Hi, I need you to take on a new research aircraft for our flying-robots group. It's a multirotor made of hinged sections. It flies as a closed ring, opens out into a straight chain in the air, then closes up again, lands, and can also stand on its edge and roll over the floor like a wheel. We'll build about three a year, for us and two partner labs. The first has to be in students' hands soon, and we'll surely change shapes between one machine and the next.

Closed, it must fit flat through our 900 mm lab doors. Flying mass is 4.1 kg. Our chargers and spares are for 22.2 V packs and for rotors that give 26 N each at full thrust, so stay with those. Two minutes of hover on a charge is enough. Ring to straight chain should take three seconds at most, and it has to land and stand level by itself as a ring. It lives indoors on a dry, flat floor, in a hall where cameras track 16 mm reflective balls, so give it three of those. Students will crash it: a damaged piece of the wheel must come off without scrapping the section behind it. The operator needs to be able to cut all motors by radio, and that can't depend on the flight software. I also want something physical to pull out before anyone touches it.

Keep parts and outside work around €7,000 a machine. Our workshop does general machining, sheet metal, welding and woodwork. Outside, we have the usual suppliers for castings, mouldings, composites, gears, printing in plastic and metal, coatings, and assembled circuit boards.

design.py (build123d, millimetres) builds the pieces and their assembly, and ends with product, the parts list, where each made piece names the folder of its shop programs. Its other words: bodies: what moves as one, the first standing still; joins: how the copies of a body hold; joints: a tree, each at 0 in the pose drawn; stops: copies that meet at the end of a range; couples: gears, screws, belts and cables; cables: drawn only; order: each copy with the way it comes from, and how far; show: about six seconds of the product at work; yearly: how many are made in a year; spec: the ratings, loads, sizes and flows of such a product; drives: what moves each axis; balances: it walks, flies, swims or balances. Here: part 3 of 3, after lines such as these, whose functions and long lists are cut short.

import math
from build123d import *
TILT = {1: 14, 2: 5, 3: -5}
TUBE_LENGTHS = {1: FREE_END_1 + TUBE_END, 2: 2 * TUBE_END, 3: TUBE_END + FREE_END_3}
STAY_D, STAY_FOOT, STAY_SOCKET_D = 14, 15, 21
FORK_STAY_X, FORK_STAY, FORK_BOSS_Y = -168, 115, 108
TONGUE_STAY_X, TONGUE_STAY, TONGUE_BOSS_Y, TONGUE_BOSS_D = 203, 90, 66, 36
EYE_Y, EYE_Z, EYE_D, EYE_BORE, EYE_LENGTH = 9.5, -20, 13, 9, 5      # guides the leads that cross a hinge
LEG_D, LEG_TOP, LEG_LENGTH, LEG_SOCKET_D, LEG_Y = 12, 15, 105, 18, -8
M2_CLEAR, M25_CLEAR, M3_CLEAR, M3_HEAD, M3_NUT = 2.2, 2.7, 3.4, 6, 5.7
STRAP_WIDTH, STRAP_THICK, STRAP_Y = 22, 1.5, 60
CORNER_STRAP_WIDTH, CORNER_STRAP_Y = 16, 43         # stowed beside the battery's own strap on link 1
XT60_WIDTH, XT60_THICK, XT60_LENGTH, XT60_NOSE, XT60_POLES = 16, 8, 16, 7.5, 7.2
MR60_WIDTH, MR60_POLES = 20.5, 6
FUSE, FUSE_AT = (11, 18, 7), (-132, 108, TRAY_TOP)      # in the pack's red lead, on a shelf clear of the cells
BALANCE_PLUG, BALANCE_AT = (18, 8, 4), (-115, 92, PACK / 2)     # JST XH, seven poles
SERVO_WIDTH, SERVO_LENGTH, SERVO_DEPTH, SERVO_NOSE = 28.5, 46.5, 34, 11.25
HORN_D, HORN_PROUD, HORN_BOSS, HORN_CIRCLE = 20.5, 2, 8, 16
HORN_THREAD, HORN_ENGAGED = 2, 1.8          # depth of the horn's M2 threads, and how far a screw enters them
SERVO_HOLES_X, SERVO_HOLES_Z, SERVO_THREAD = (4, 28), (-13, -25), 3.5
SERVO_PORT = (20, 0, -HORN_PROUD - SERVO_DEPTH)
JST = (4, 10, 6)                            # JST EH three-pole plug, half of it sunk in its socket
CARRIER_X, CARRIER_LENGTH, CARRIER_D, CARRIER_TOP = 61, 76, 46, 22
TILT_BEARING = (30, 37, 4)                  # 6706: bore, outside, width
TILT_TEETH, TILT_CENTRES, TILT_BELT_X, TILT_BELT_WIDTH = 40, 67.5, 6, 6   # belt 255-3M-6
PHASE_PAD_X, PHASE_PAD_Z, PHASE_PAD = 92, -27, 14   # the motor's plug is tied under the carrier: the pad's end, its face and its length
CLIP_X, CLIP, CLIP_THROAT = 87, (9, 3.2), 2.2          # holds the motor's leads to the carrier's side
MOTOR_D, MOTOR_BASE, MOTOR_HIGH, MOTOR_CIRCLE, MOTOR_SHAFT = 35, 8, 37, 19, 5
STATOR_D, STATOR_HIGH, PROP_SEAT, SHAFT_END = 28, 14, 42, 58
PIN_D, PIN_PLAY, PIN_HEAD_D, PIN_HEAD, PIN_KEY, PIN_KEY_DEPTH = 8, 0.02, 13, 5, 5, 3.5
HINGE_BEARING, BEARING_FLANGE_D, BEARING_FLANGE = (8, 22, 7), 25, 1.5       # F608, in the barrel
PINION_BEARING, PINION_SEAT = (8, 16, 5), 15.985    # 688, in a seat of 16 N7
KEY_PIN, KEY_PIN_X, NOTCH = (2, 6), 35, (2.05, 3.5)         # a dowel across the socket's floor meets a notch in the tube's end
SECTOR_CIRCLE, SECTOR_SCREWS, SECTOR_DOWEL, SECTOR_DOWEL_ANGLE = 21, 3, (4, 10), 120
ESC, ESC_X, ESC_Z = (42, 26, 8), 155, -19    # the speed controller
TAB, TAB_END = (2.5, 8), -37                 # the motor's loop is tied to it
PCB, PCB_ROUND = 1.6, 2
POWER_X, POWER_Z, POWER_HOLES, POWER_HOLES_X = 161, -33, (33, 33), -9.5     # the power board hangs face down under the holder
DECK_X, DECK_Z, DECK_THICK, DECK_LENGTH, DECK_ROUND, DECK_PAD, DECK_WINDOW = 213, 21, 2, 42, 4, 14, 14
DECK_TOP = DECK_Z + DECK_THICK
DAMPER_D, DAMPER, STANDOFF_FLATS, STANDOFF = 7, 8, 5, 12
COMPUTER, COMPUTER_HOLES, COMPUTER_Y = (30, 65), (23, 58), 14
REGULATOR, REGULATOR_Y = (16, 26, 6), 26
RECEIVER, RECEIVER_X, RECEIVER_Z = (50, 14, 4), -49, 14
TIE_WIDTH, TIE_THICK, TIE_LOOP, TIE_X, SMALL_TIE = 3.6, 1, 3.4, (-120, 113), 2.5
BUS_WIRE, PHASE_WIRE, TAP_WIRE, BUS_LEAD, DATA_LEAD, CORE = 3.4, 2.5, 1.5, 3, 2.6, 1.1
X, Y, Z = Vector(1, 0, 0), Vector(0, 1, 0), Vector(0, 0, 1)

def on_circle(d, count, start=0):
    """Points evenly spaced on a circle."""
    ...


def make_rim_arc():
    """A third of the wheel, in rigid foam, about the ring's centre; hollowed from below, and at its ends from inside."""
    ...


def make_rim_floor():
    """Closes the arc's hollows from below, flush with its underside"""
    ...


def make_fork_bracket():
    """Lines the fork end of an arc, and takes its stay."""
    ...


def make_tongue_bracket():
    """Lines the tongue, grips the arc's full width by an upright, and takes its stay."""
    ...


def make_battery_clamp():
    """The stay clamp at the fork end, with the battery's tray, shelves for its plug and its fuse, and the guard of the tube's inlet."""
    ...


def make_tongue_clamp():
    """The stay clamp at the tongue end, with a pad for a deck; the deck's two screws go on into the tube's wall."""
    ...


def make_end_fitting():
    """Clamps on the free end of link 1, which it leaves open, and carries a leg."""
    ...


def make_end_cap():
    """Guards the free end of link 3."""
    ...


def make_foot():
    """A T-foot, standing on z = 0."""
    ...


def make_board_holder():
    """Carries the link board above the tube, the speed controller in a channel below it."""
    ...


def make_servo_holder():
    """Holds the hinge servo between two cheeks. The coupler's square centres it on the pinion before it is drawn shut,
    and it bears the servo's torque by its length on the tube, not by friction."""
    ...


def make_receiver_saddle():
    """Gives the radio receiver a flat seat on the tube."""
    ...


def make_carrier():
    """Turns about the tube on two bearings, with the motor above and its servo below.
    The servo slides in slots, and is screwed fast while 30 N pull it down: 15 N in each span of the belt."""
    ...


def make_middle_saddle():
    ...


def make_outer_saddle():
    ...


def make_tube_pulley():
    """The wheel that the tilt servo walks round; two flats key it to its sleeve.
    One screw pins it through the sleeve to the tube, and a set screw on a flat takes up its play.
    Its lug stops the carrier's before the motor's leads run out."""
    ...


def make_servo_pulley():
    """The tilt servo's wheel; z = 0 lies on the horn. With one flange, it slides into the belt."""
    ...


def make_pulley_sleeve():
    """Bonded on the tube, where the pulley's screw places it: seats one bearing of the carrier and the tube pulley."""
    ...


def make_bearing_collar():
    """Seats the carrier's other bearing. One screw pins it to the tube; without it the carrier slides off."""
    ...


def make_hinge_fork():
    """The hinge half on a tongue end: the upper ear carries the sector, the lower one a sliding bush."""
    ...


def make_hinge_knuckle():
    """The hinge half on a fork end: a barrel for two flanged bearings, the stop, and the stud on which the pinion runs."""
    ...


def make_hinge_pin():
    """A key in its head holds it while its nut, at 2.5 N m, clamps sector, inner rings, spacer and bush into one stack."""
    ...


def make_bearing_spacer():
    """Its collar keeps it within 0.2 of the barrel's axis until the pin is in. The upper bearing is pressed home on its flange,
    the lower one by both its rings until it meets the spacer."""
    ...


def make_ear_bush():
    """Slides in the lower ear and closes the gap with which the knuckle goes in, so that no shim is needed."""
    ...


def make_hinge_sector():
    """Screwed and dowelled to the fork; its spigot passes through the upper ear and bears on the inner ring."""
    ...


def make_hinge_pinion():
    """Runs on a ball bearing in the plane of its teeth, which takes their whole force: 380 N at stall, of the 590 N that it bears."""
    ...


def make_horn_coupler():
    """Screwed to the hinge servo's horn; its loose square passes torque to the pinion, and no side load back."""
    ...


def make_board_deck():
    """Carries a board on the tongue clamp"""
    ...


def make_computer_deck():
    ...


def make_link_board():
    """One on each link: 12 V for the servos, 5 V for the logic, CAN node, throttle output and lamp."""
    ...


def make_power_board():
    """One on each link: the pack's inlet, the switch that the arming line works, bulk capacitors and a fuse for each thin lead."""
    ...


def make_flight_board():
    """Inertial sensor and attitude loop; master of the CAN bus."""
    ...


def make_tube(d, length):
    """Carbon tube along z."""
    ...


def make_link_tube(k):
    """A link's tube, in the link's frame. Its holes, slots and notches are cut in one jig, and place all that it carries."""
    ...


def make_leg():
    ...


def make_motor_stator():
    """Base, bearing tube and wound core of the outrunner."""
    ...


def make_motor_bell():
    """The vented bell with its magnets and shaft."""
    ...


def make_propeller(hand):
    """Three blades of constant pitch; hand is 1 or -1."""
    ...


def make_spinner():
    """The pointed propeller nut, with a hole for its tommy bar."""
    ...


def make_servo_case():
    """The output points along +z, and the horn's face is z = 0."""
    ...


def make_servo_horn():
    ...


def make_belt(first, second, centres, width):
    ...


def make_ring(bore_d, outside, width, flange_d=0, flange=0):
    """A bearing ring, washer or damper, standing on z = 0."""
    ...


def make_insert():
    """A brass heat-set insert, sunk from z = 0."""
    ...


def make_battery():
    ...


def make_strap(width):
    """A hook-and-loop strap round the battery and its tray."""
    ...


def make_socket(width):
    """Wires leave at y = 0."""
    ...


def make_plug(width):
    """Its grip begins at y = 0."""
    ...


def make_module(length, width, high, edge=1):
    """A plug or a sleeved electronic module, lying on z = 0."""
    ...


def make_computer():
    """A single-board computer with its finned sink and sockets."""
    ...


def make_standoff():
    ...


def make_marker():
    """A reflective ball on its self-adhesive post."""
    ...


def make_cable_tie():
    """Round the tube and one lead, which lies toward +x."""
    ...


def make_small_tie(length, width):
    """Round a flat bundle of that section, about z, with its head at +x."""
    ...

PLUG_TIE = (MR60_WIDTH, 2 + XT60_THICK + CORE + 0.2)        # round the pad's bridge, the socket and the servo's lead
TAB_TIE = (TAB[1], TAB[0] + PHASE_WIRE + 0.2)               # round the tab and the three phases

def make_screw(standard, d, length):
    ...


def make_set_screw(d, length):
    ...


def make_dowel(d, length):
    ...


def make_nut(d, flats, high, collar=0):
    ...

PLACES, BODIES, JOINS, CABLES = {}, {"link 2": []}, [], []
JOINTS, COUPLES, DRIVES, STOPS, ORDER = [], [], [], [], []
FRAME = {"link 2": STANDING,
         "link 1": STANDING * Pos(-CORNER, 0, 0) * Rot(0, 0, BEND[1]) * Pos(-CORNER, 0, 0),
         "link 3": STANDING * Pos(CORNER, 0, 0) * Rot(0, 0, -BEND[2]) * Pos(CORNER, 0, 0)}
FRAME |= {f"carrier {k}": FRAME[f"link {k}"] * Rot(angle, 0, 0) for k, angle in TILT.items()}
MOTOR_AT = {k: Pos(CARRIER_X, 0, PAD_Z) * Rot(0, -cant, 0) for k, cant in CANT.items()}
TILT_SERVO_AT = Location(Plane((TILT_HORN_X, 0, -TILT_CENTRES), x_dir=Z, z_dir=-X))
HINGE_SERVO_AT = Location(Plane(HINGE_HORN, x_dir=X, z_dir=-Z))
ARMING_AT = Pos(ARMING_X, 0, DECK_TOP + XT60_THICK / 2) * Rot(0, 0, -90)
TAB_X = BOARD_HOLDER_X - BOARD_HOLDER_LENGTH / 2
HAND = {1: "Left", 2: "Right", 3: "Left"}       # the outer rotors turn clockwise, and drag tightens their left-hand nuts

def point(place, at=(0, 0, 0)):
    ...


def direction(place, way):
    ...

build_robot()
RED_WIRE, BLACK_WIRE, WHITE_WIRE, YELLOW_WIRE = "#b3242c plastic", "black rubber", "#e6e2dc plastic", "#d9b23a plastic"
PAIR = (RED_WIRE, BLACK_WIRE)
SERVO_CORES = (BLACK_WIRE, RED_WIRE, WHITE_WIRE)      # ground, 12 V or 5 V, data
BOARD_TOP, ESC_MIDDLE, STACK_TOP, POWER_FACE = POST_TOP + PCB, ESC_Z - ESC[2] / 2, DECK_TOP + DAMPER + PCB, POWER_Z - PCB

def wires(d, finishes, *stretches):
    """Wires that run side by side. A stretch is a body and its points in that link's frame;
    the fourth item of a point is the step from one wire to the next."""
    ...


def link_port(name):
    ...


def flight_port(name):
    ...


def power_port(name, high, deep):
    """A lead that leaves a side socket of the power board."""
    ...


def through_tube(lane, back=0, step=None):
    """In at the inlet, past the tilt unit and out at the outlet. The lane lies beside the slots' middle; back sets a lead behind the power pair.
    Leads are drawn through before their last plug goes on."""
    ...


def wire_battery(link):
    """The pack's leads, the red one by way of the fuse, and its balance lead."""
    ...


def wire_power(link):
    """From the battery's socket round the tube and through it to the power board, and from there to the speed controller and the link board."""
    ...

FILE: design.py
def wire_tilt_unit(k):
    """The motor's leads lie close round the carrier. From its tied socket to the holder's tab hang 110 mm of loop: enough for
    half a turn either way, and too short to reach the blades. The servo's loop ends in the tie on the tube."""
    link, carrier = f"link {k}", f"carrier {k}"
    base = [(*point(MOTOR_AT[k], (MOTOR_D / 2 + dx, 0, MOTOR_BASE / 2)), Y * 2.8) for dx in (0, 5)]
    side, level, tail = -(CARRIER_D + CLIP[1]) / 2, PHASE_PAD_Z - XT60_THICK / 2, PHASE_PAD_X - 1.5 * XT60_LENGTH
    wires(PHASE_WIRE, [BLACK_WIRE] * 3,
          (carrier, [*base, (91, -9, 33, Vector(2, 2, 0)), (CLIP_X + 2, -24, 27, X * 2.8), (CLIP_X, side - 1, 15, X * 2.8), (CLIP_X, side, 4, X * 2.8),
                     (CLIP_X, side, -4, X * 2.8), (80, -22, -17, Vector(2, 0, -2)), (66, -17, -25, Z * -2.8), (58, -8, level, Vector(-2, 2, 0)),
                     (tail - 4, 0, level, Y * 5), (tail, 0, level, Y * MR60_POLES)]))
    tab = TAB_X - PHASE_WIRE / 2 - 0.1
    wires(PHASE_WIRE, [BLACK_WIRE] * 3,
          (carrier, [(PHASE_PAD_X, 0, level, Y * MR60_POLES), (PHASE_PAD_X + 6, 0, level - 3, Y * 4)]),
          (link, [*((x, 0, z, Y * 2.6) for x, z in ((100, -50), (103, -73), (112.5, -80), (122, -73), (tab, -50), (tab, TAB_END), (tab, -27.5))),
                  (TAB_X + 2, 0, ESC_MIDDLE - 0.5, Y * 3.5), (ESC_X - ESC[0] / 2, 0, ESC_MIDDLE, Y * 4)]))
    plug, under = point(TILT_SERVO_AT, Vector(SERVO_PORT) - Z * JST[2] / 2), PHASE_PAD_Z - XT60_THICK - CORE / 2 - 0.1
    wires(CORE, SERVO_CORES, (carrier, [(*p, Y * CORE) for p in (plug, (plug[0] + 6, 0, plug[2]), (70, 0, under - 2), (81, 0, under), (89, 0, under), (95, 3, -39))]),
          (link, [(100, 11, -52), (109, 19, -54), (112, 25, -40), (105, 25, -20), (104, 22, -9), (TIE_X[1] - 3, 14.6, -0.4, Z * CORE),
                  (TIE_X[1] + 3, 14.6, 0.4, Z * CORE), (122, 20, 7), (126, 27, 24), (133, 23, 38), *link_port("tilt")[::-1]]))
    wires(CORE, (BLACK_WIRE, WHITE_WIRE), (link, [(ESC_X - ESC[0] / 2, -9.5, ESC_MIDDLE), (124, -10, ESC_MIDDLE), (120, -18, -16), (120, -26, 8), (125, -26, 30),
                                                  (134, -20, 38), *link_port("throttle")[::-1]]))


def under_hinge(n, y):
    """From the parent's end in a loop under the hinge's axis, through the eye of the battery clamp, to the inlet."""
    eye = [(FORK_STAY_X + x, EYE_Y + y, EYE_Z) for x in (-8, 8)]
    return [(262, 3 + y, -49)], [(-262, 4 + y, -49), (-236, 8 + y, -35), (-205, 10 + y, -23), *eye, (-153, 5 + y, -21)]


def wire_hinge(n):
    """What crosses a hinge does so in a loop close to its axis, and is unplugged on the link before it."""
    parent, child = f"link {n}", f"link {n + 1}"
    plug = point(HINGE_SERVO_AT, Vector(SERVO_PORT) - Z * JST[2] / 2)
    wires(CORE, SERVO_CORES, (parent, [*link_port("hinge"), (184, -20, 44), (215, -18, 66), (255, 2, 78)]),
          (child, [(-255, 6, 84), (-222, 0, 88), (plug[0] - 5, 0, plug[2] + 11), (plug[0], 0, plug[2] + 4), plug]))
    # The bus: from the last board of one link through the next link's tube to its link board
    if n == 1:
        start = [*link_port("can out"), (186, 2, 41), (189, 20, 34), (188, 22, 8), (190, 17, -12),
                 *((TONGUE_STAY_X + x, EYE_Y, EYE_Z) for x in (-5, 8)), (235, 8, -36)]
    else:
        start = [*flight_port("can out"), (232, 8, 50), (235, 23, 42), (235, 25, 12), (238, 21, -22), (249, 11, -42)]
    before, after = under_hinge(n, 1.7)
    wires(BUS_LEAD, [WHITE_WIRE], (parent, start + before),
          (child, [*after, *through_tube(1.7, 4), (174, 25, 9), (182, 26, 28), (184, 18, 40), (183, 9, 39), *link_port("can in")[::-1]]))


def wire_deck():
    """Link 3's deck: the computer's supply and serial lead, and the arming loop by way of the receiver's switch."""
    top, edge = DECK_TOP + STANDOFF + PCB + 1.6, DECK_X - COMPUTER[0] / 2
    port = lambda dx: [(x + dx, y, z, X * 1.25) for x, y, z in power_port("deck", 2, 3)]
    up = lambda dx: [(148 + dx, -31, -28), (160 + dx, -33, -5), (176 + dx, -29, 18), (188 + dx / 4, -18, 30 + dx / 2)]
    wires(CORE, PAIR, ("link 3", [*port(-1.25), *up(-2), (193, 4, 29), (196, 22, 27), (DECK_X - REGULATOR[0] / 2, REGULATOR_Y, 26)]))
    wires(TAP_WIRE, PAIR, ("link 3", [(DECK_X, REGULATOR_Y + REGULATOR[1] / 2, 26, X * 2), (DECK_X, 48, 27, X * 2), (204, 55, 30, Y * 2),
                                      (190, 46, 36, Y * 2), (190, 35, top, Y * 2), (edge, COMPUTER_Y + 19, top, Y * 2)]))
    before, after = under_hinge(2, -1.7)
    wires(DATA_LEAD, [BLACK_WIRE], ("link 2", [*flight_port("computer"), (216, 24, 47), (222, 29, 32), (228, 26, 0), (234, 17, -26), (247, 7, -42), *before]),
          ("link 3", [*after, *through_tube(-1.7, 4), (177, 24, 2), (187, 27, 22), (190, 22, 44), (190, 6, 47), (191, COMPUTER_Y - 18, top + 1),
                      (edge, COMPUTER_Y - 19, top)]))
    pole = lambda side, along: point(ARMING_AT, (side * XT60_POLES / 2, along, 0))
    key = 1.5 * XT60_LENGTH
    wires(TAP_WIRE, [RED_WIRE], ("link 3", [pole(1, key), pole(1.3, key + 6), pole(0, key + 11), pole(-1.3, key + 6), pole(-1, key)]))
    wires(CORE, [RED_WIRE], ("link 3", [*port(0.6), *up(1), (200, -5, 28), pole(1, 0)]))
    to_receiver = lambda lane: [*through_tube(lane, -4)[::-1], (-133, lane - 4, -22), (-128, lane - 15, -10), (-127, -13, 10 + lane),
                                (TIE_X[0] - 3, lane - 0.2, 15), (TIE_X[0] + 3, lane, 15), (-95, lane - 3, 15), (RECEIVER_X - RECEIVER[0] / 2, lane - 4, RECEIVER_Z + 2)]
    wires(CORE, [RED_WIRE], ("link 3", [pole(-1, 0), (204, 5, 28), (191, 12, 30), (190, 23, 22), (184, 24, 6), *to_receiver(0.6)]))
    # The white lead crosses between holder and power board, which keep it from the blades
    behind_board = [(x, y, POWER_Z + 2) for x, y in ((156, -23), (POWER_X, -14), (POWER_X, 0), (POWER_X, 15))]
    wires(CORE, [WHITE_WIRE], ("link 3", [*port(1.9), (150, -27, -34), *behind_board, (164, 24, -28), (171, 25, -16), (174, 23, -5), *to_receiver(-0.6)]))


def wire_robot():
    for k in (1, 2, 3):
        wire_battery(f"link {k}")
        wire_power(f"link {k}")
        wire_tilt_unit(k)
    for n in (1, 2):
        wire_hinge(n)
    wire_deck()
    wires(BUS_LEAD, [WHITE_WIRE], ("link 2", [*link_port("can out"), (185, -4, 45), (191, 1, 50), *flight_port("can in")[::-1]]))
    # Receiver to flight board, over hinge 2
    wires(CORE, SERVO_CORES, ("link 3", [(RECEIVER_X - RECEIVER[0] / 2, 0, RECEIVER_Z + 2), (-95, 0, 14.5, Y * CORE), (TIE_X[0], 0, 14.2, Y * CORE),
                                         (-138, 0, 15, Y * CORE), (-154, -5, 21), (-180, -20, 36), (-222, -24, 66), (-258, -9, 79)]),
          ("link 2", [(254, -8, 73), (226, -16, 58), (216, -16.5, 49), *flight_port("radio")[::-1]]))


wire_robot()


def copies(name, shape):
    return [place * shape for place in PLACES[name]]


if __name__ == "__main__":
    servo_case, servo_horn = make_servo_case(), make_servo_horn()
    stator, bell, spinner = make_motor_stator(), make_motor_bell(), make_spinner()
    xt60_socket, xt60_plug = make_socket(XT60_WIDTH), make_plug(XT60_WIDTH)
    tilt_split, hinge_split = (TILT_BEARING[0] + TILT_BEARING[1]) / 2, 12
    assembly = Compound(children=[
        *copies("Rim arc", make_rim_arc()),  # Rim arc
        *copies("Rim floor", make_rim_floor()),  # Rim floor
        *copies("Fork bracket", make_fork_bracket()),  # Fork bracket
        *copies("Tongue bracket", make_tongue_bracket()),  # Tongue bracket
        *copies("Battery clamp", make_battery_clamp()),  # Battery clamp
        *copies("Tongue clamp", make_tongue_clamp()),  # Tongue clamp
        *copies("End fitting", make_end_fitting()),  # End fitting
        *copies("End cap", make_end_cap()),  # End cap

        *copies("Foot", make_foot()),  # Foot
        *copies("Board holder", make_board_holder()),  # Board holder
        *copies("Servo holder", make_servo_holder()),  # Servo holder
        *copies("Receiver saddle", make_receiver_saddle()),  # Receiver saddle
        *copies("Carrier", make_carrier()),  # Carrier
        *copies("Middle saddle", make_middle_saddle()),  # Middle saddle
        *copies("Outer saddle", make_outer_saddle()),  # Outer saddle
        *copies("Tube pulley", make_tube_pulley()),  # Tube pulley
        *copies("Servo pulley", make_servo_pulley()),  # Servo pulley
        *copies("Pulley sleeve", make_pulley_sleeve()),  # Pulley sleeve
        *copies("Bearing collar", make_bearing_collar()),  # Bearing collar
        *copies("Hinge fork", make_hinge_fork()),  # Hinge fork
        *copies("Hinge knuckle", make_hinge_knuckle()),  # Hinge knuckle
        *copies("Hinge pin", make_hinge_pin()),  # Hinge pin
        *copies("Bearing spacer", make_bearing_spacer()),  # Bearing spacer
        *copies("Ear bush", make_ear_bush()),  # Ear bush
        *copies("Hinge sector", make_hinge_sector()),  # Hinge sector
        *copies("Hinge pinion", make_hinge_pinion()),  # Hinge pinion
        *copies("Horn coupler", make_horn_coupler()),  # Horn coupler
        *copies("Board deck", make_board_deck()),  # Board deck
        *copies("Computer deck", make_computer_deck()),  # Computer deck
        *copies("Link board", make_link_board()),  # Link board
        *copies("Power board", make_power_board()),  # Power board
        *copies("Flight board", make_flight_board()),  # Flight board
        *copies("Tube of link 1", make_link_tube(1)),  # Tube of link 1
        *copies("Tube of link 2", make_link_tube(2)),  # Tube of link 2
        *copies("Tube of link 3", make_link_tube(3)),  # Tube of link 3
        *copies("Fork stay", make_tube(STAY_D, FORK_STAY)),  # Fork stay
        *copies("Tongue stay", make_tube(STAY_D, TONGUE_STAY)),  # Tongue stay
        *copies("Leg", make_leg()),  # Leg
        *copies("Right motor stator", stator),  # Right motor stator
        *copies("Right motor bell", bell),  # Right motor bell
        *copies("Left motor stator", stator),  # Left motor stator
        *copies("Left motor bell", bell),  # Left motor bell
        *copies("Right propeller", make_propeller(1)),  # Right propeller
        *copies("Left propeller", make_propeller(-1)),  # Left propeller
        *copies("Right spinner", spinner),  # Right spinner
        *copies("Left spinner", spinner),  # Left spinner
        *copies("Tilt servo", servo_case),  # Tilt servo
        *copies("Tilt servo horn", servo_horn),  # Tilt servo horn
        *copies("Hinge servo", servo_case),  # Hinge servo
        *copies("Hinge servo horn", servo_horn),  # Hinge servo horn
        *copies("Tilt belt", make_belt(TILT_TEETH, TILT_TEETH, TILT_CENTRES, TILT_BELT_WIDTH)),  # Tilt belt
        *copies("Tilt bearing outer", make_ring(tilt_split + 0.05, *TILT_BEARING[1:])),  # Tilt bearing outer
        *copies("Tilt bearing inner", make_ring(TILT_BEARING[0], tilt_split, TILT_BEARING[2])),  # Tilt bearing inner
        *copies("Hinge bearing outer", make_ring(hinge_split + 0.05, *HINGE_BEARING[1:], BEARING_FLANGE_D, BEARING_FLANGE)),  # Hinge bearing outer
        *copies("Hinge bearing inner", make_ring(PIN_D, hinge_split, HINGE_BEARING[2])),  # Hinge bearing inner
        *copies("Pinion bearing outer", make_ring(hinge_split + 0.05, *PINION_BEARING[1:])),  # Pinion bearing outer
        *copies("Pinion bearing inner", make_ring(PIN_D, hinge_split, PINION_BEARING[2])),  # Pinion bearing inner
        *copies("Battery", make_battery()),  # Battery
        *copies("Pack fuse", make_module(*FUSE)),  # Pack fuse
        *copies("Balance plug", make_module(*BALANCE_PLUG, edge=0)),  # Balance plug
        *copies("Battery strap", make_strap(STRAP_WIDTH)),  # Battery strap
        *copies("Corner strap", make_strap(CORNER_STRAP_WIDTH)),  # Corner strap
        *copies("Bus socket", xt60_socket),  # Bus socket
        *copies("Battery plug", xt60_plug),  # Battery plug
        *copies("Power socket", xt60_socket),  # Power socket
        *copies("Power plug", xt60_plug),  # Power plug
        *copies("Arming socket", xt60_socket),  # Arming socket
        *copies("Arming key", xt60_plug),  # Arming key
        *copies("Phase socket", make_socket(MR60_WIDTH)),  # Phase socket
        *copies("Phase plug", make_plug(MR60_WIDTH)),  # Phase plug
        *copies("Servo plug", make_module(*JST, edge=0)),  # Servo plug
        *copies("Speed controller", make_module(*ESC, edge=2)),  # Speed controller
        *copies("Computer", make_computer()),  # Computer
        *copies("Regulator", make_module(*REGULATOR)),  # Regulator
        *copies("Receiver", make_module(*RECEIVER)),  # Receiver
        *copies("Marker", make_marker()),  # Marker
        *copies("Cable tie", make_cable_tie()),  # Cable tie
        *copies("Plug tie", make_small_tie(*PLUG_TIE)),  # Plug tie
        *copies("Lead tie", make_small_tie(*TAB_TIE)),  # Lead tie
        *copies("Standoff", make_standoff()),  # Standoff
        *copies("Damper", make_ring(3, DAMPER_D, DAMPER)),  # Damper
        *copies("Screw M2x6", make_screw("ISO4762", 2, 6)),  # Screw M2x6
        *copies("Screw M2x8", make_screw("ISO4762", 2, 8)),  # Screw M2x8
        *copies("Screw M2x20", make_screw("ISO4762", 2, 20)),  # Screw M2x20
        *copies("Screw M2.5x6", make_screw("ISO4762", 2.5, 6)),  # Screw M2.5x6
        *copies("Screw M3x8", make_screw("ISO4762", 3, 8)),  # Screw M3x8
        *copies("Screw M3x10", make_screw("ISO4762", 3, 10)),  # Screw M3x10
        *copies("Flange screw M3x16", make_screw("ISO7380-2", 3, 16)),  # Flange screw M3x16
        *copies("Screw M4x12", make_screw("ISO4762", 4, 12)),  # Screw M4x12
        *copies("Button screw M2.5x6", make_screw("ISO7380", 2.5, 6)),  # Button screw M2.5x6
        *copies("Button screw M3x5", make_screw("ISO7380", 3, 5)),  # Button screw M3x5
        *copies("Button screw M3x10", make_screw("ISO7380", 3, 10)),  # Button screw M3x10
        *copies("Button screw M3x12", make_screw("ISO7380", 3, 12)),  # Button screw M3x12
        *copies("Set screw M3x8", make_set_screw(3, 8)),  # Set screw M3x8
        *copies("Dowel 2x6", make_dowel(*KEY_PIN)),  # Dowel 2x6
        *copies("Dowel 4x10", make_dowel(*SECTOR_DOWEL)),  # Dowel 4x10
        *copies("Board screw", make_screw("TAPPING", 2.2, 6.5)),  # Board screw
        *copies("Insert M3", make_insert()),  # Insert M3
        *copies("Nut M2", make_nut(2, 4, 1.6)),  # Nut M2
        *copies("Lock nut M3", make_nut(3, 5.5, 2.4, 1.6)),  # Lock nut M3
        *copies("Washer M2.5", make_ring(M25_CLEAR, 6, 0.5)),  # Washer M2.5
        *copies("Washer M6", make_ring(6.4, 12, 1.6)),  # Washer M6
        *copies("Lock nut M6", make_nut(6, 10, 5.2, 1.8)),  # Lock nut M6
    ])


def made(name, material, finish, **more):
    return {name: {"folder": name.lower().replace(" ", "_"), "material": material, "finish": finish, **more}}


def bought(name, what, material, finish, grams, **more):
    return {name: {"bought": what, "material": material, "finish": finish, "grams": grams, **more}}


def thread(d, pitch, start, end, male=False):
    return {"male": male, "d": d, "pitch": pitch, "from": list(start), "to": list(end)}


RED, DARK_RED, BLACK = "#d42a22 plastic", "#7c1a1c plastic", "#201e20 plastic"
CARBON, RED_ANODISED, BLACK_ANODISED = "#1c1c1e plastic", "#9c1c20 anodised aluminium", "#1c1c1e anodised aluminium"
ALUMINIUM, SHEET = "aluminium 6061-T6", "aluminium 5052-H32"
TILT_SERVO = "bus servo Dynamixel XM430-W210, 12 V 2.3 A, 3.0 N m, 77 rpm, 12-bit encoder"
HINGE_SERVO = "bus servo Dynamixel XM430-W350, 12 V 2.3 A, 4.1 N m, 46 rpm, 12-bit encoder"
CASE_THREADS = [thread(2.5, 0.45, (x, side * SERVO_WIDTH / 2, z), (x, side * (SERVO_WIDTH / 2 - SERVO_THREAD), z))
                for side in (-1, 1) for x in SERVO_HOLES_X for z in SERVO_HOLES_Z]
HORN_THREADS = [thread(2, 0.4, (x, y, 0), (x, y, -HORN_THREAD)) for x, y in on_circle(HORN_CIRCLE, 4)]
MOTOR_THREADS = [thread(3, 0.5, (x, y, 0), (x, y, MOTOR_BASE - 2)) for x, y in on_circle(MOTOR_CIRCLE, 4, 45)]
SPIN = 1080


def propulsion(hand, turning, left):
    """Motor, propeller and nut for one sense of rotation."""
    threaded = f"M5 {hand.lower()}-hand thread"
    motor = f"brushless outrunner motor 2814, 900 rpm/V, 22.2 V 45 A, {threaded}"
    shaft, nut = thread(5, 0.8, (0, 0, SHAFT_END), (0, 0, PROP_SEAT + 6), True), thread(5, 0.8, (0, 0, 0), (0, 0, 9))
    return {**bought(f"{hand} motor stator", motor, "aluminium", BLACK_ANODISED, 64, threads=MOTOR_THREADS),
            **bought(f"{hand} motor bell", motor, "steel", BLACK_ANODISED, 46, threads=[shaft | {"left": left}]),
            **bought(f"{hand} propeller", f"propeller 9 x 5 x 3, {turning}", "PA6-GF30", "#3a383c plastic", 14),
            **bought(f"{hand} spinner", f"spinner nut, {threaded}", "aluminium", BLACK_ANODISED, 2, threads=[nut | {"left": left}])}


def scene(n, seconds, hinge, tilts):
    move = {f"rotor {k}": n * SPIN * (1 if hand == "Right" else -1) for k, hand in HAND.items()}
    move |= {"hinge 1": hinge, "hinge 2": hinge} | {f"tilt {k}": angle - TILT[k] for k, angle in zip(TILT, tilts)}
    return {"move": move, "seconds": seconds}


product = {
    "name": "Rolling multirotor",
    "yearly": 3,
    "pieces": {
        **made("Rim arc", "foam", "#f4f3f6 plastic"),       # rigid polyurethane of 150 kg/m3 and 2.2 MPa
        **made("Rim floor", "foam", "#f4f3f6 plastic"),
        **made("Fork bracket", "PA12", BLACK),
        **made("Tongue bracket", "PA12", BLACK),
        **made("Battery clamp", "PA12", BLACK),
        **made("Tongue clamp", "PA12", BLACK),
        **made("Middle saddle", "PA12", BLACK),
        **made("Outer saddle", "PA12", BLACK),
        **made("Receiver saddle", "PA12", BLACK),
        **made("Carrier", "PA12", RED),
        **made("Tube pulley", "PA12", RED),
        **made("Servo pulley", "PA12", RED),
        **made("Board holder", "PA12", RED),
        **made("Servo holder", "PA12", RED),
        **made("End fitting", "PA12", DARK_RED),
        **made("End cap", "PA12", DARK_RED),
        **made("Foot", "PA12", DARK_RED),
        **made("Pulley sleeve", ALUMINIUM, RED_ANODISED),
        **made("Bearing collar", ALUMINIUM, RED_ANODISED),
        **made("Hinge fork", ALUMINIUM, RED_ANODISED),
        **made("Hinge knuckle", ALUMINIUM, RED_ANODISED),
        **made("Hinge sector", "aluminium 7075-T6", BLACK_ANODISED),
        **made("Hinge pinion", "steel C45", "blackened steel"),
        **made("Horn coupler", ALUMINIUM, "aluminium"),
        **made("Bearing spacer", ALUMINIUM, "aluminium"),
        **made("Hinge pin", "stainless steel 303", "stainless steel"),
        **made("Ear bush", "stainless steel 303", "stainless steel"),
        **made("Board deck", SHEET, BLACK_ANODISED),
        **made("Computer deck", SHEET, BLACK_ANODISED),
        **made("Link board", "FR4", "#a01c20 plastic"),
        **made("Power board", "FR4", BLACK),
        **made("Flight board", "FR4", "#a01c20 plastic"),
        **{name: piece for k, length in TUBE_LENGTHS.items() for name, piece in
           bought(f"Tube of link {k}", f"carbon fibre tube 25 x 23 x {length}, cut and drilled to order", "carbon fibre", CARBON, round(0.117 * length)).items()},
        **bought("Fork stay", f"carbon fibre tube 14 x 12 x {FORK_STAY}", "carbon fibre", CARBON, 7),
        **bought("Tongue stay", f"carbon fibre tube 14 x 12 x {TONGUE_STAY}", "carbon fibre", CARBON, 6),
        **bought("Leg", f"carbon fibre tube 12 x 10 x {LEG_LENGTH}, cut and drilled to order", "carbon fibre", CARBON, 6),
        **propulsion("Right", "anticlockwise", False),
        **propulsion("Left", "clockwise", True),
        **bought("Tilt servo", TILT_SERVO, "aluminium", "#c9c9c4 paint", 77, threads=CASE_THREADS),
        **bought("Tilt servo horn", TILT_SERVO, "aluminium", BLACK_ANODISED, 5, threads=HORN_THREADS),
        **bought("Hinge servo", HINGE_SERVO, "aluminium", BLACK_ANODISED, 77, threads=CASE_THREADS),
        **bought("Hinge servo horn", HINGE_SERVO, "aluminium", BLACK_ANODISED, 5, threads=HORN_THREADS),
        **bought("Tilt belt", "timing belt HTD 255-3M-6", "rubber", "black rubber", 4),
        **bought("Tilt bearing outer", "ball bearing 6706-2RS, 30 x 37 x 4", "steel", "steel", 4),
        **bought("Tilt bearing inner", "ball bearing 6706-2RS, 30 x 37 x 4", "steel", "steel", 4),
        **bought("Hinge bearing outer", "flanged ball bearing F608-2RS, 8 x 22 x 7", "steel", "steel", 9.5),
        **bought("Hinge bearing inner", "flanged ball bearing F608-2RS, 8 x 22 x 7", "steel", "steel", 3.5),
        **bought("Pinion bearing outer", "ball bearing 688-2RS, 8 x 16 x 5", "steel", "steel", 2.5),
        **bought("Pinion bearing inner", "ball bearing 688-2RS, 8 x 16 x 5", "steel", "steel", 1.5),
        **bought("Battery", "lithium polymer battery 6S 22.2 V 1300 mAh 100C with balance lead", "plastic", "#a9a8ad plastic", 220),
        **bought("Pack fuse", "inline fuse 60 A 32 V in heat-shrink sleeve", "plastic", "black plastic", 3),
        **bought("Battery strap", "hook-and-loop battery strap 22 mm", "fabric", "black fabric", 5),
        **bought("Corner strap", "hook-and-loop strap 16 x 220", "fabric", "black fabric", 4),
        **bought("Bus socket", "XT60 socket with male contacts, 60 A", "PA6", "#f0c22a plastic", 4),
        **bought("Battery plug", "XT60 plug with shrouded female contacts, 60 A", "PA6", "#f0c22a plastic", 4),
        **bought("Power socket", "XT60PW board socket with male contacts, 60 A", "PA6", "#f0c22a plastic", 4),
        **bought("Power plug", "XT60 plug with shrouded female contacts, 60 A", "PA6", "#f0c22a plastic", 4),
        **bought("Arming socket", "XT60 socket with male contacts, 60 A", "PA6", "#f0c22a plastic", 4),
        **bought("Arming key", "XT60 plug with a wire loop across its poles", "PA6", "#f0c22a plastic", 4),
        **bought("Phase socket", "MR60 three-pole socket, 60 A", "PA6", "#f0c22a plastic", 4),
        **bought("Phase plug", "MR60 three-pole plug, 60 A", "PA6", "#f0c22a plastic", 4),
        **bought("Balance plug", "JST XHP-7 plug", "PA6", "white plastic", 0.5),
        **bought("Servo plug", "JST EHR-3 plug", "PA6", "white plastic", 0.2),
        **bought("Speed controller", "brushless speed controller 6S 60 A", "plastic", "#b8201c plastic", 32),
        **bought("Computer", "single-board computer 65 x 30 with Wi-Fi and heat sink, 5 V 2 A", "FR4", "#b9a58c plastic", 24),
        **bought("Regulator", "step-down regulator module 26 V to 5 V 3 A", "plastic", "#b8201c plastic", 8),
        **bought("Receiver", "radio receiver module 2.4 GHz, 5 V, with a fail-safe switch output", "FR4", "#6fa872 plastic", 5),
        **bought("Marker", "reflective motion-capture marker 16 mm on an adhesive post", "plastic", "#b4b2b0 plastic", 2),
        **bought("Cable tie", "cable tie 3.6 x 140", "PA6", "white plastic", 0.5),
        **bought("Plug tie", "cable tie 2.5 x 100", "PA6", "black plastic", 0.2),
        **bought("Lead tie", "cable tie 2.5 x 100", "PA6", "black plastic", 0.2),
        **bought("Flange screw M3x16", "flanged button-head screw M3 x 16", "steel", "steel", 1.1, threads=[thread(3, 0.5, (0, 0, 0), (0, 0, -16), True)]),
        **bought("Standoff", f"hexagon standoff M2.5 x {STANDOFF}, tapped through", "aluminium", RED_ANODISED, 0.6, threads=[thread(2.5, 0.45, (0, 0, 0), (0, 0, STANDOFF))]),
        **bought("Damper", "vibration damper M3 x 8, tapped both ends", "rubber", "black rubber", 0.8, threads=[thread(3, 0.5, (0, 0, 0), (0, 0, DAMPER))]),
        "Screw M2x6": {"bought": "ISO4762 M2x6"},
        "Screw M2x8": {"bought": "ISO4762 M2x8"},
        "Screw M2x20": {"bought": "ISO4762 M2x20", "finish": "blackened steel"},
        "Screw M2.5x6": {"bought": "ISO4762 M2.5x6"},
        "Screw M3x8": {"bought": "ISO4762 M3x8", "finish": "blackened steel"},
        "Screw M3x10": {"bought": "ISO4762 M3x10"},
        "Screw M4x12": {"bought": "ISO4762 M4x12"},
        "Button screw M2.5x6": {"bought": "ISO7380 M2.5x6"},
        "Button screw M3x5": {"bought": "ISO7380 M3x5"},
        "Button screw M3x10": {"bought": "ISO7380 M3x10"},
        "Button screw M3x12": {"bought": "ISO7380 M3x12"},
        "Set screw M3x8": {"bought": "ISO4026 M3x8"},
        "Dowel 2x6": {"bought": "ISO2338 2x6"},
        "Dowel 4x10": {"bought": "ISO2338 4x10"},
        "Board screw": {"bought": "TAPPING 2.2x6.5"},
        "Insert M3": {"bought": "INSERT M3x5"},
        "Nut M2": {"bought": "ISO4032 M2", "finish": "blackened steel"},
        "Lock nut M3": {"bought": "ISO10511 M3"},
        "Washer M2.5": {"bought": "ISO7089 M2.5"},
        "Washer M6": {"bought": "ISO7089 M6"},
        "Lock nut M6": {"bought": "ISO7040 M6"},
    },
    "bodies": BODIES,
    "joins": JOINS,
    "joints": JOINTS,
    "stops": STOPS,
    "couples": COUPLES,
    "drives": DRIVES,
    "balances": True,
    # Rail 22.2 V, one on each link: its own 6S pack, 19 A in hover and 45 A at most, by a 60 A fuse and wires of 2.5 mm2 to the power board.
    #   The packs are never joined, and only the ground of the bus lead is common. The power board has 660 uF and a surge diode at the
    #   speed controller, and fuses the thin leads where they start: 5 A for the servo converter, 1 A for the logic, 1 A for the deck.
    #   Each link board measures its pack and ends the flight at 3.4 V a cell.
    # Rail 12 V, 5 A on each link: from the link board's converter, only for the tilt servo and the next hinge servo (2.3 A each at stall,
    #   each with a 3 A fuse); a surge diode takes what a back-driven servo returns.
    # Rail 5 V, 0.6 A on each link: from a second converter, ahead of the switch, only for the logic. Link 2's also feeds the flight
    #   board and the receiver, each by a resettable fuse. The boards make their own 3.3 V.
    # Rail 5 V, 3 A: from the regulator on link 3, for the computer.
    # The links' boards are alike, so the hinge socket on link 3 and the deck sockets on links 1 and 2 stay free.
    # Motors: one 60 A speed controller each, by three phase wires and a keyed plug; throttle from the link board.
    # Servos with their encoders: a three-core bus lead from the link board (hinge 1 from link 1, hinge 2 from link 2).
    # Inertial sensor: on the flight board, which reaches the link boards by CAN and the computer by a serial lead.
    # Stop: the arming line runs from link 3's power board through the arming key and the receiver's fail-safe switch, and by the bus
    #   lead to all three power boards. When it opens they cut motors and servos, with no processor in the way; the key goes in last.
    "cables": CABLES,
    "order": ORDER,
    "show": [
        scene(1, 1.0, 0, TILT.values()),
        scene(2, 1.5, 45, (26, -7, 25)),
        scene(3, 1.5, 0, TILT.values()),
        scene(4, 1.2, 0, (90, 90, 90)),
        scene(5, 1.6, 0, (-100, -100, -100)),
        scene(6, 1.0, 0, TILT.values()),
    ],
    "spec": {"grams": 4100, "volts": 22.2,      # full thrust is 26 N a rotor
             "loads": [{"on": copy, "newtons": 26, "way": direction(FRAME[f"carrier {k}"] * MOTOR_AT[k], Z)}
                       for k, copy in ((1, "Left propeller-1"), (2, "Right propeller-1"), (3, "Left propeller-2"))]},
}
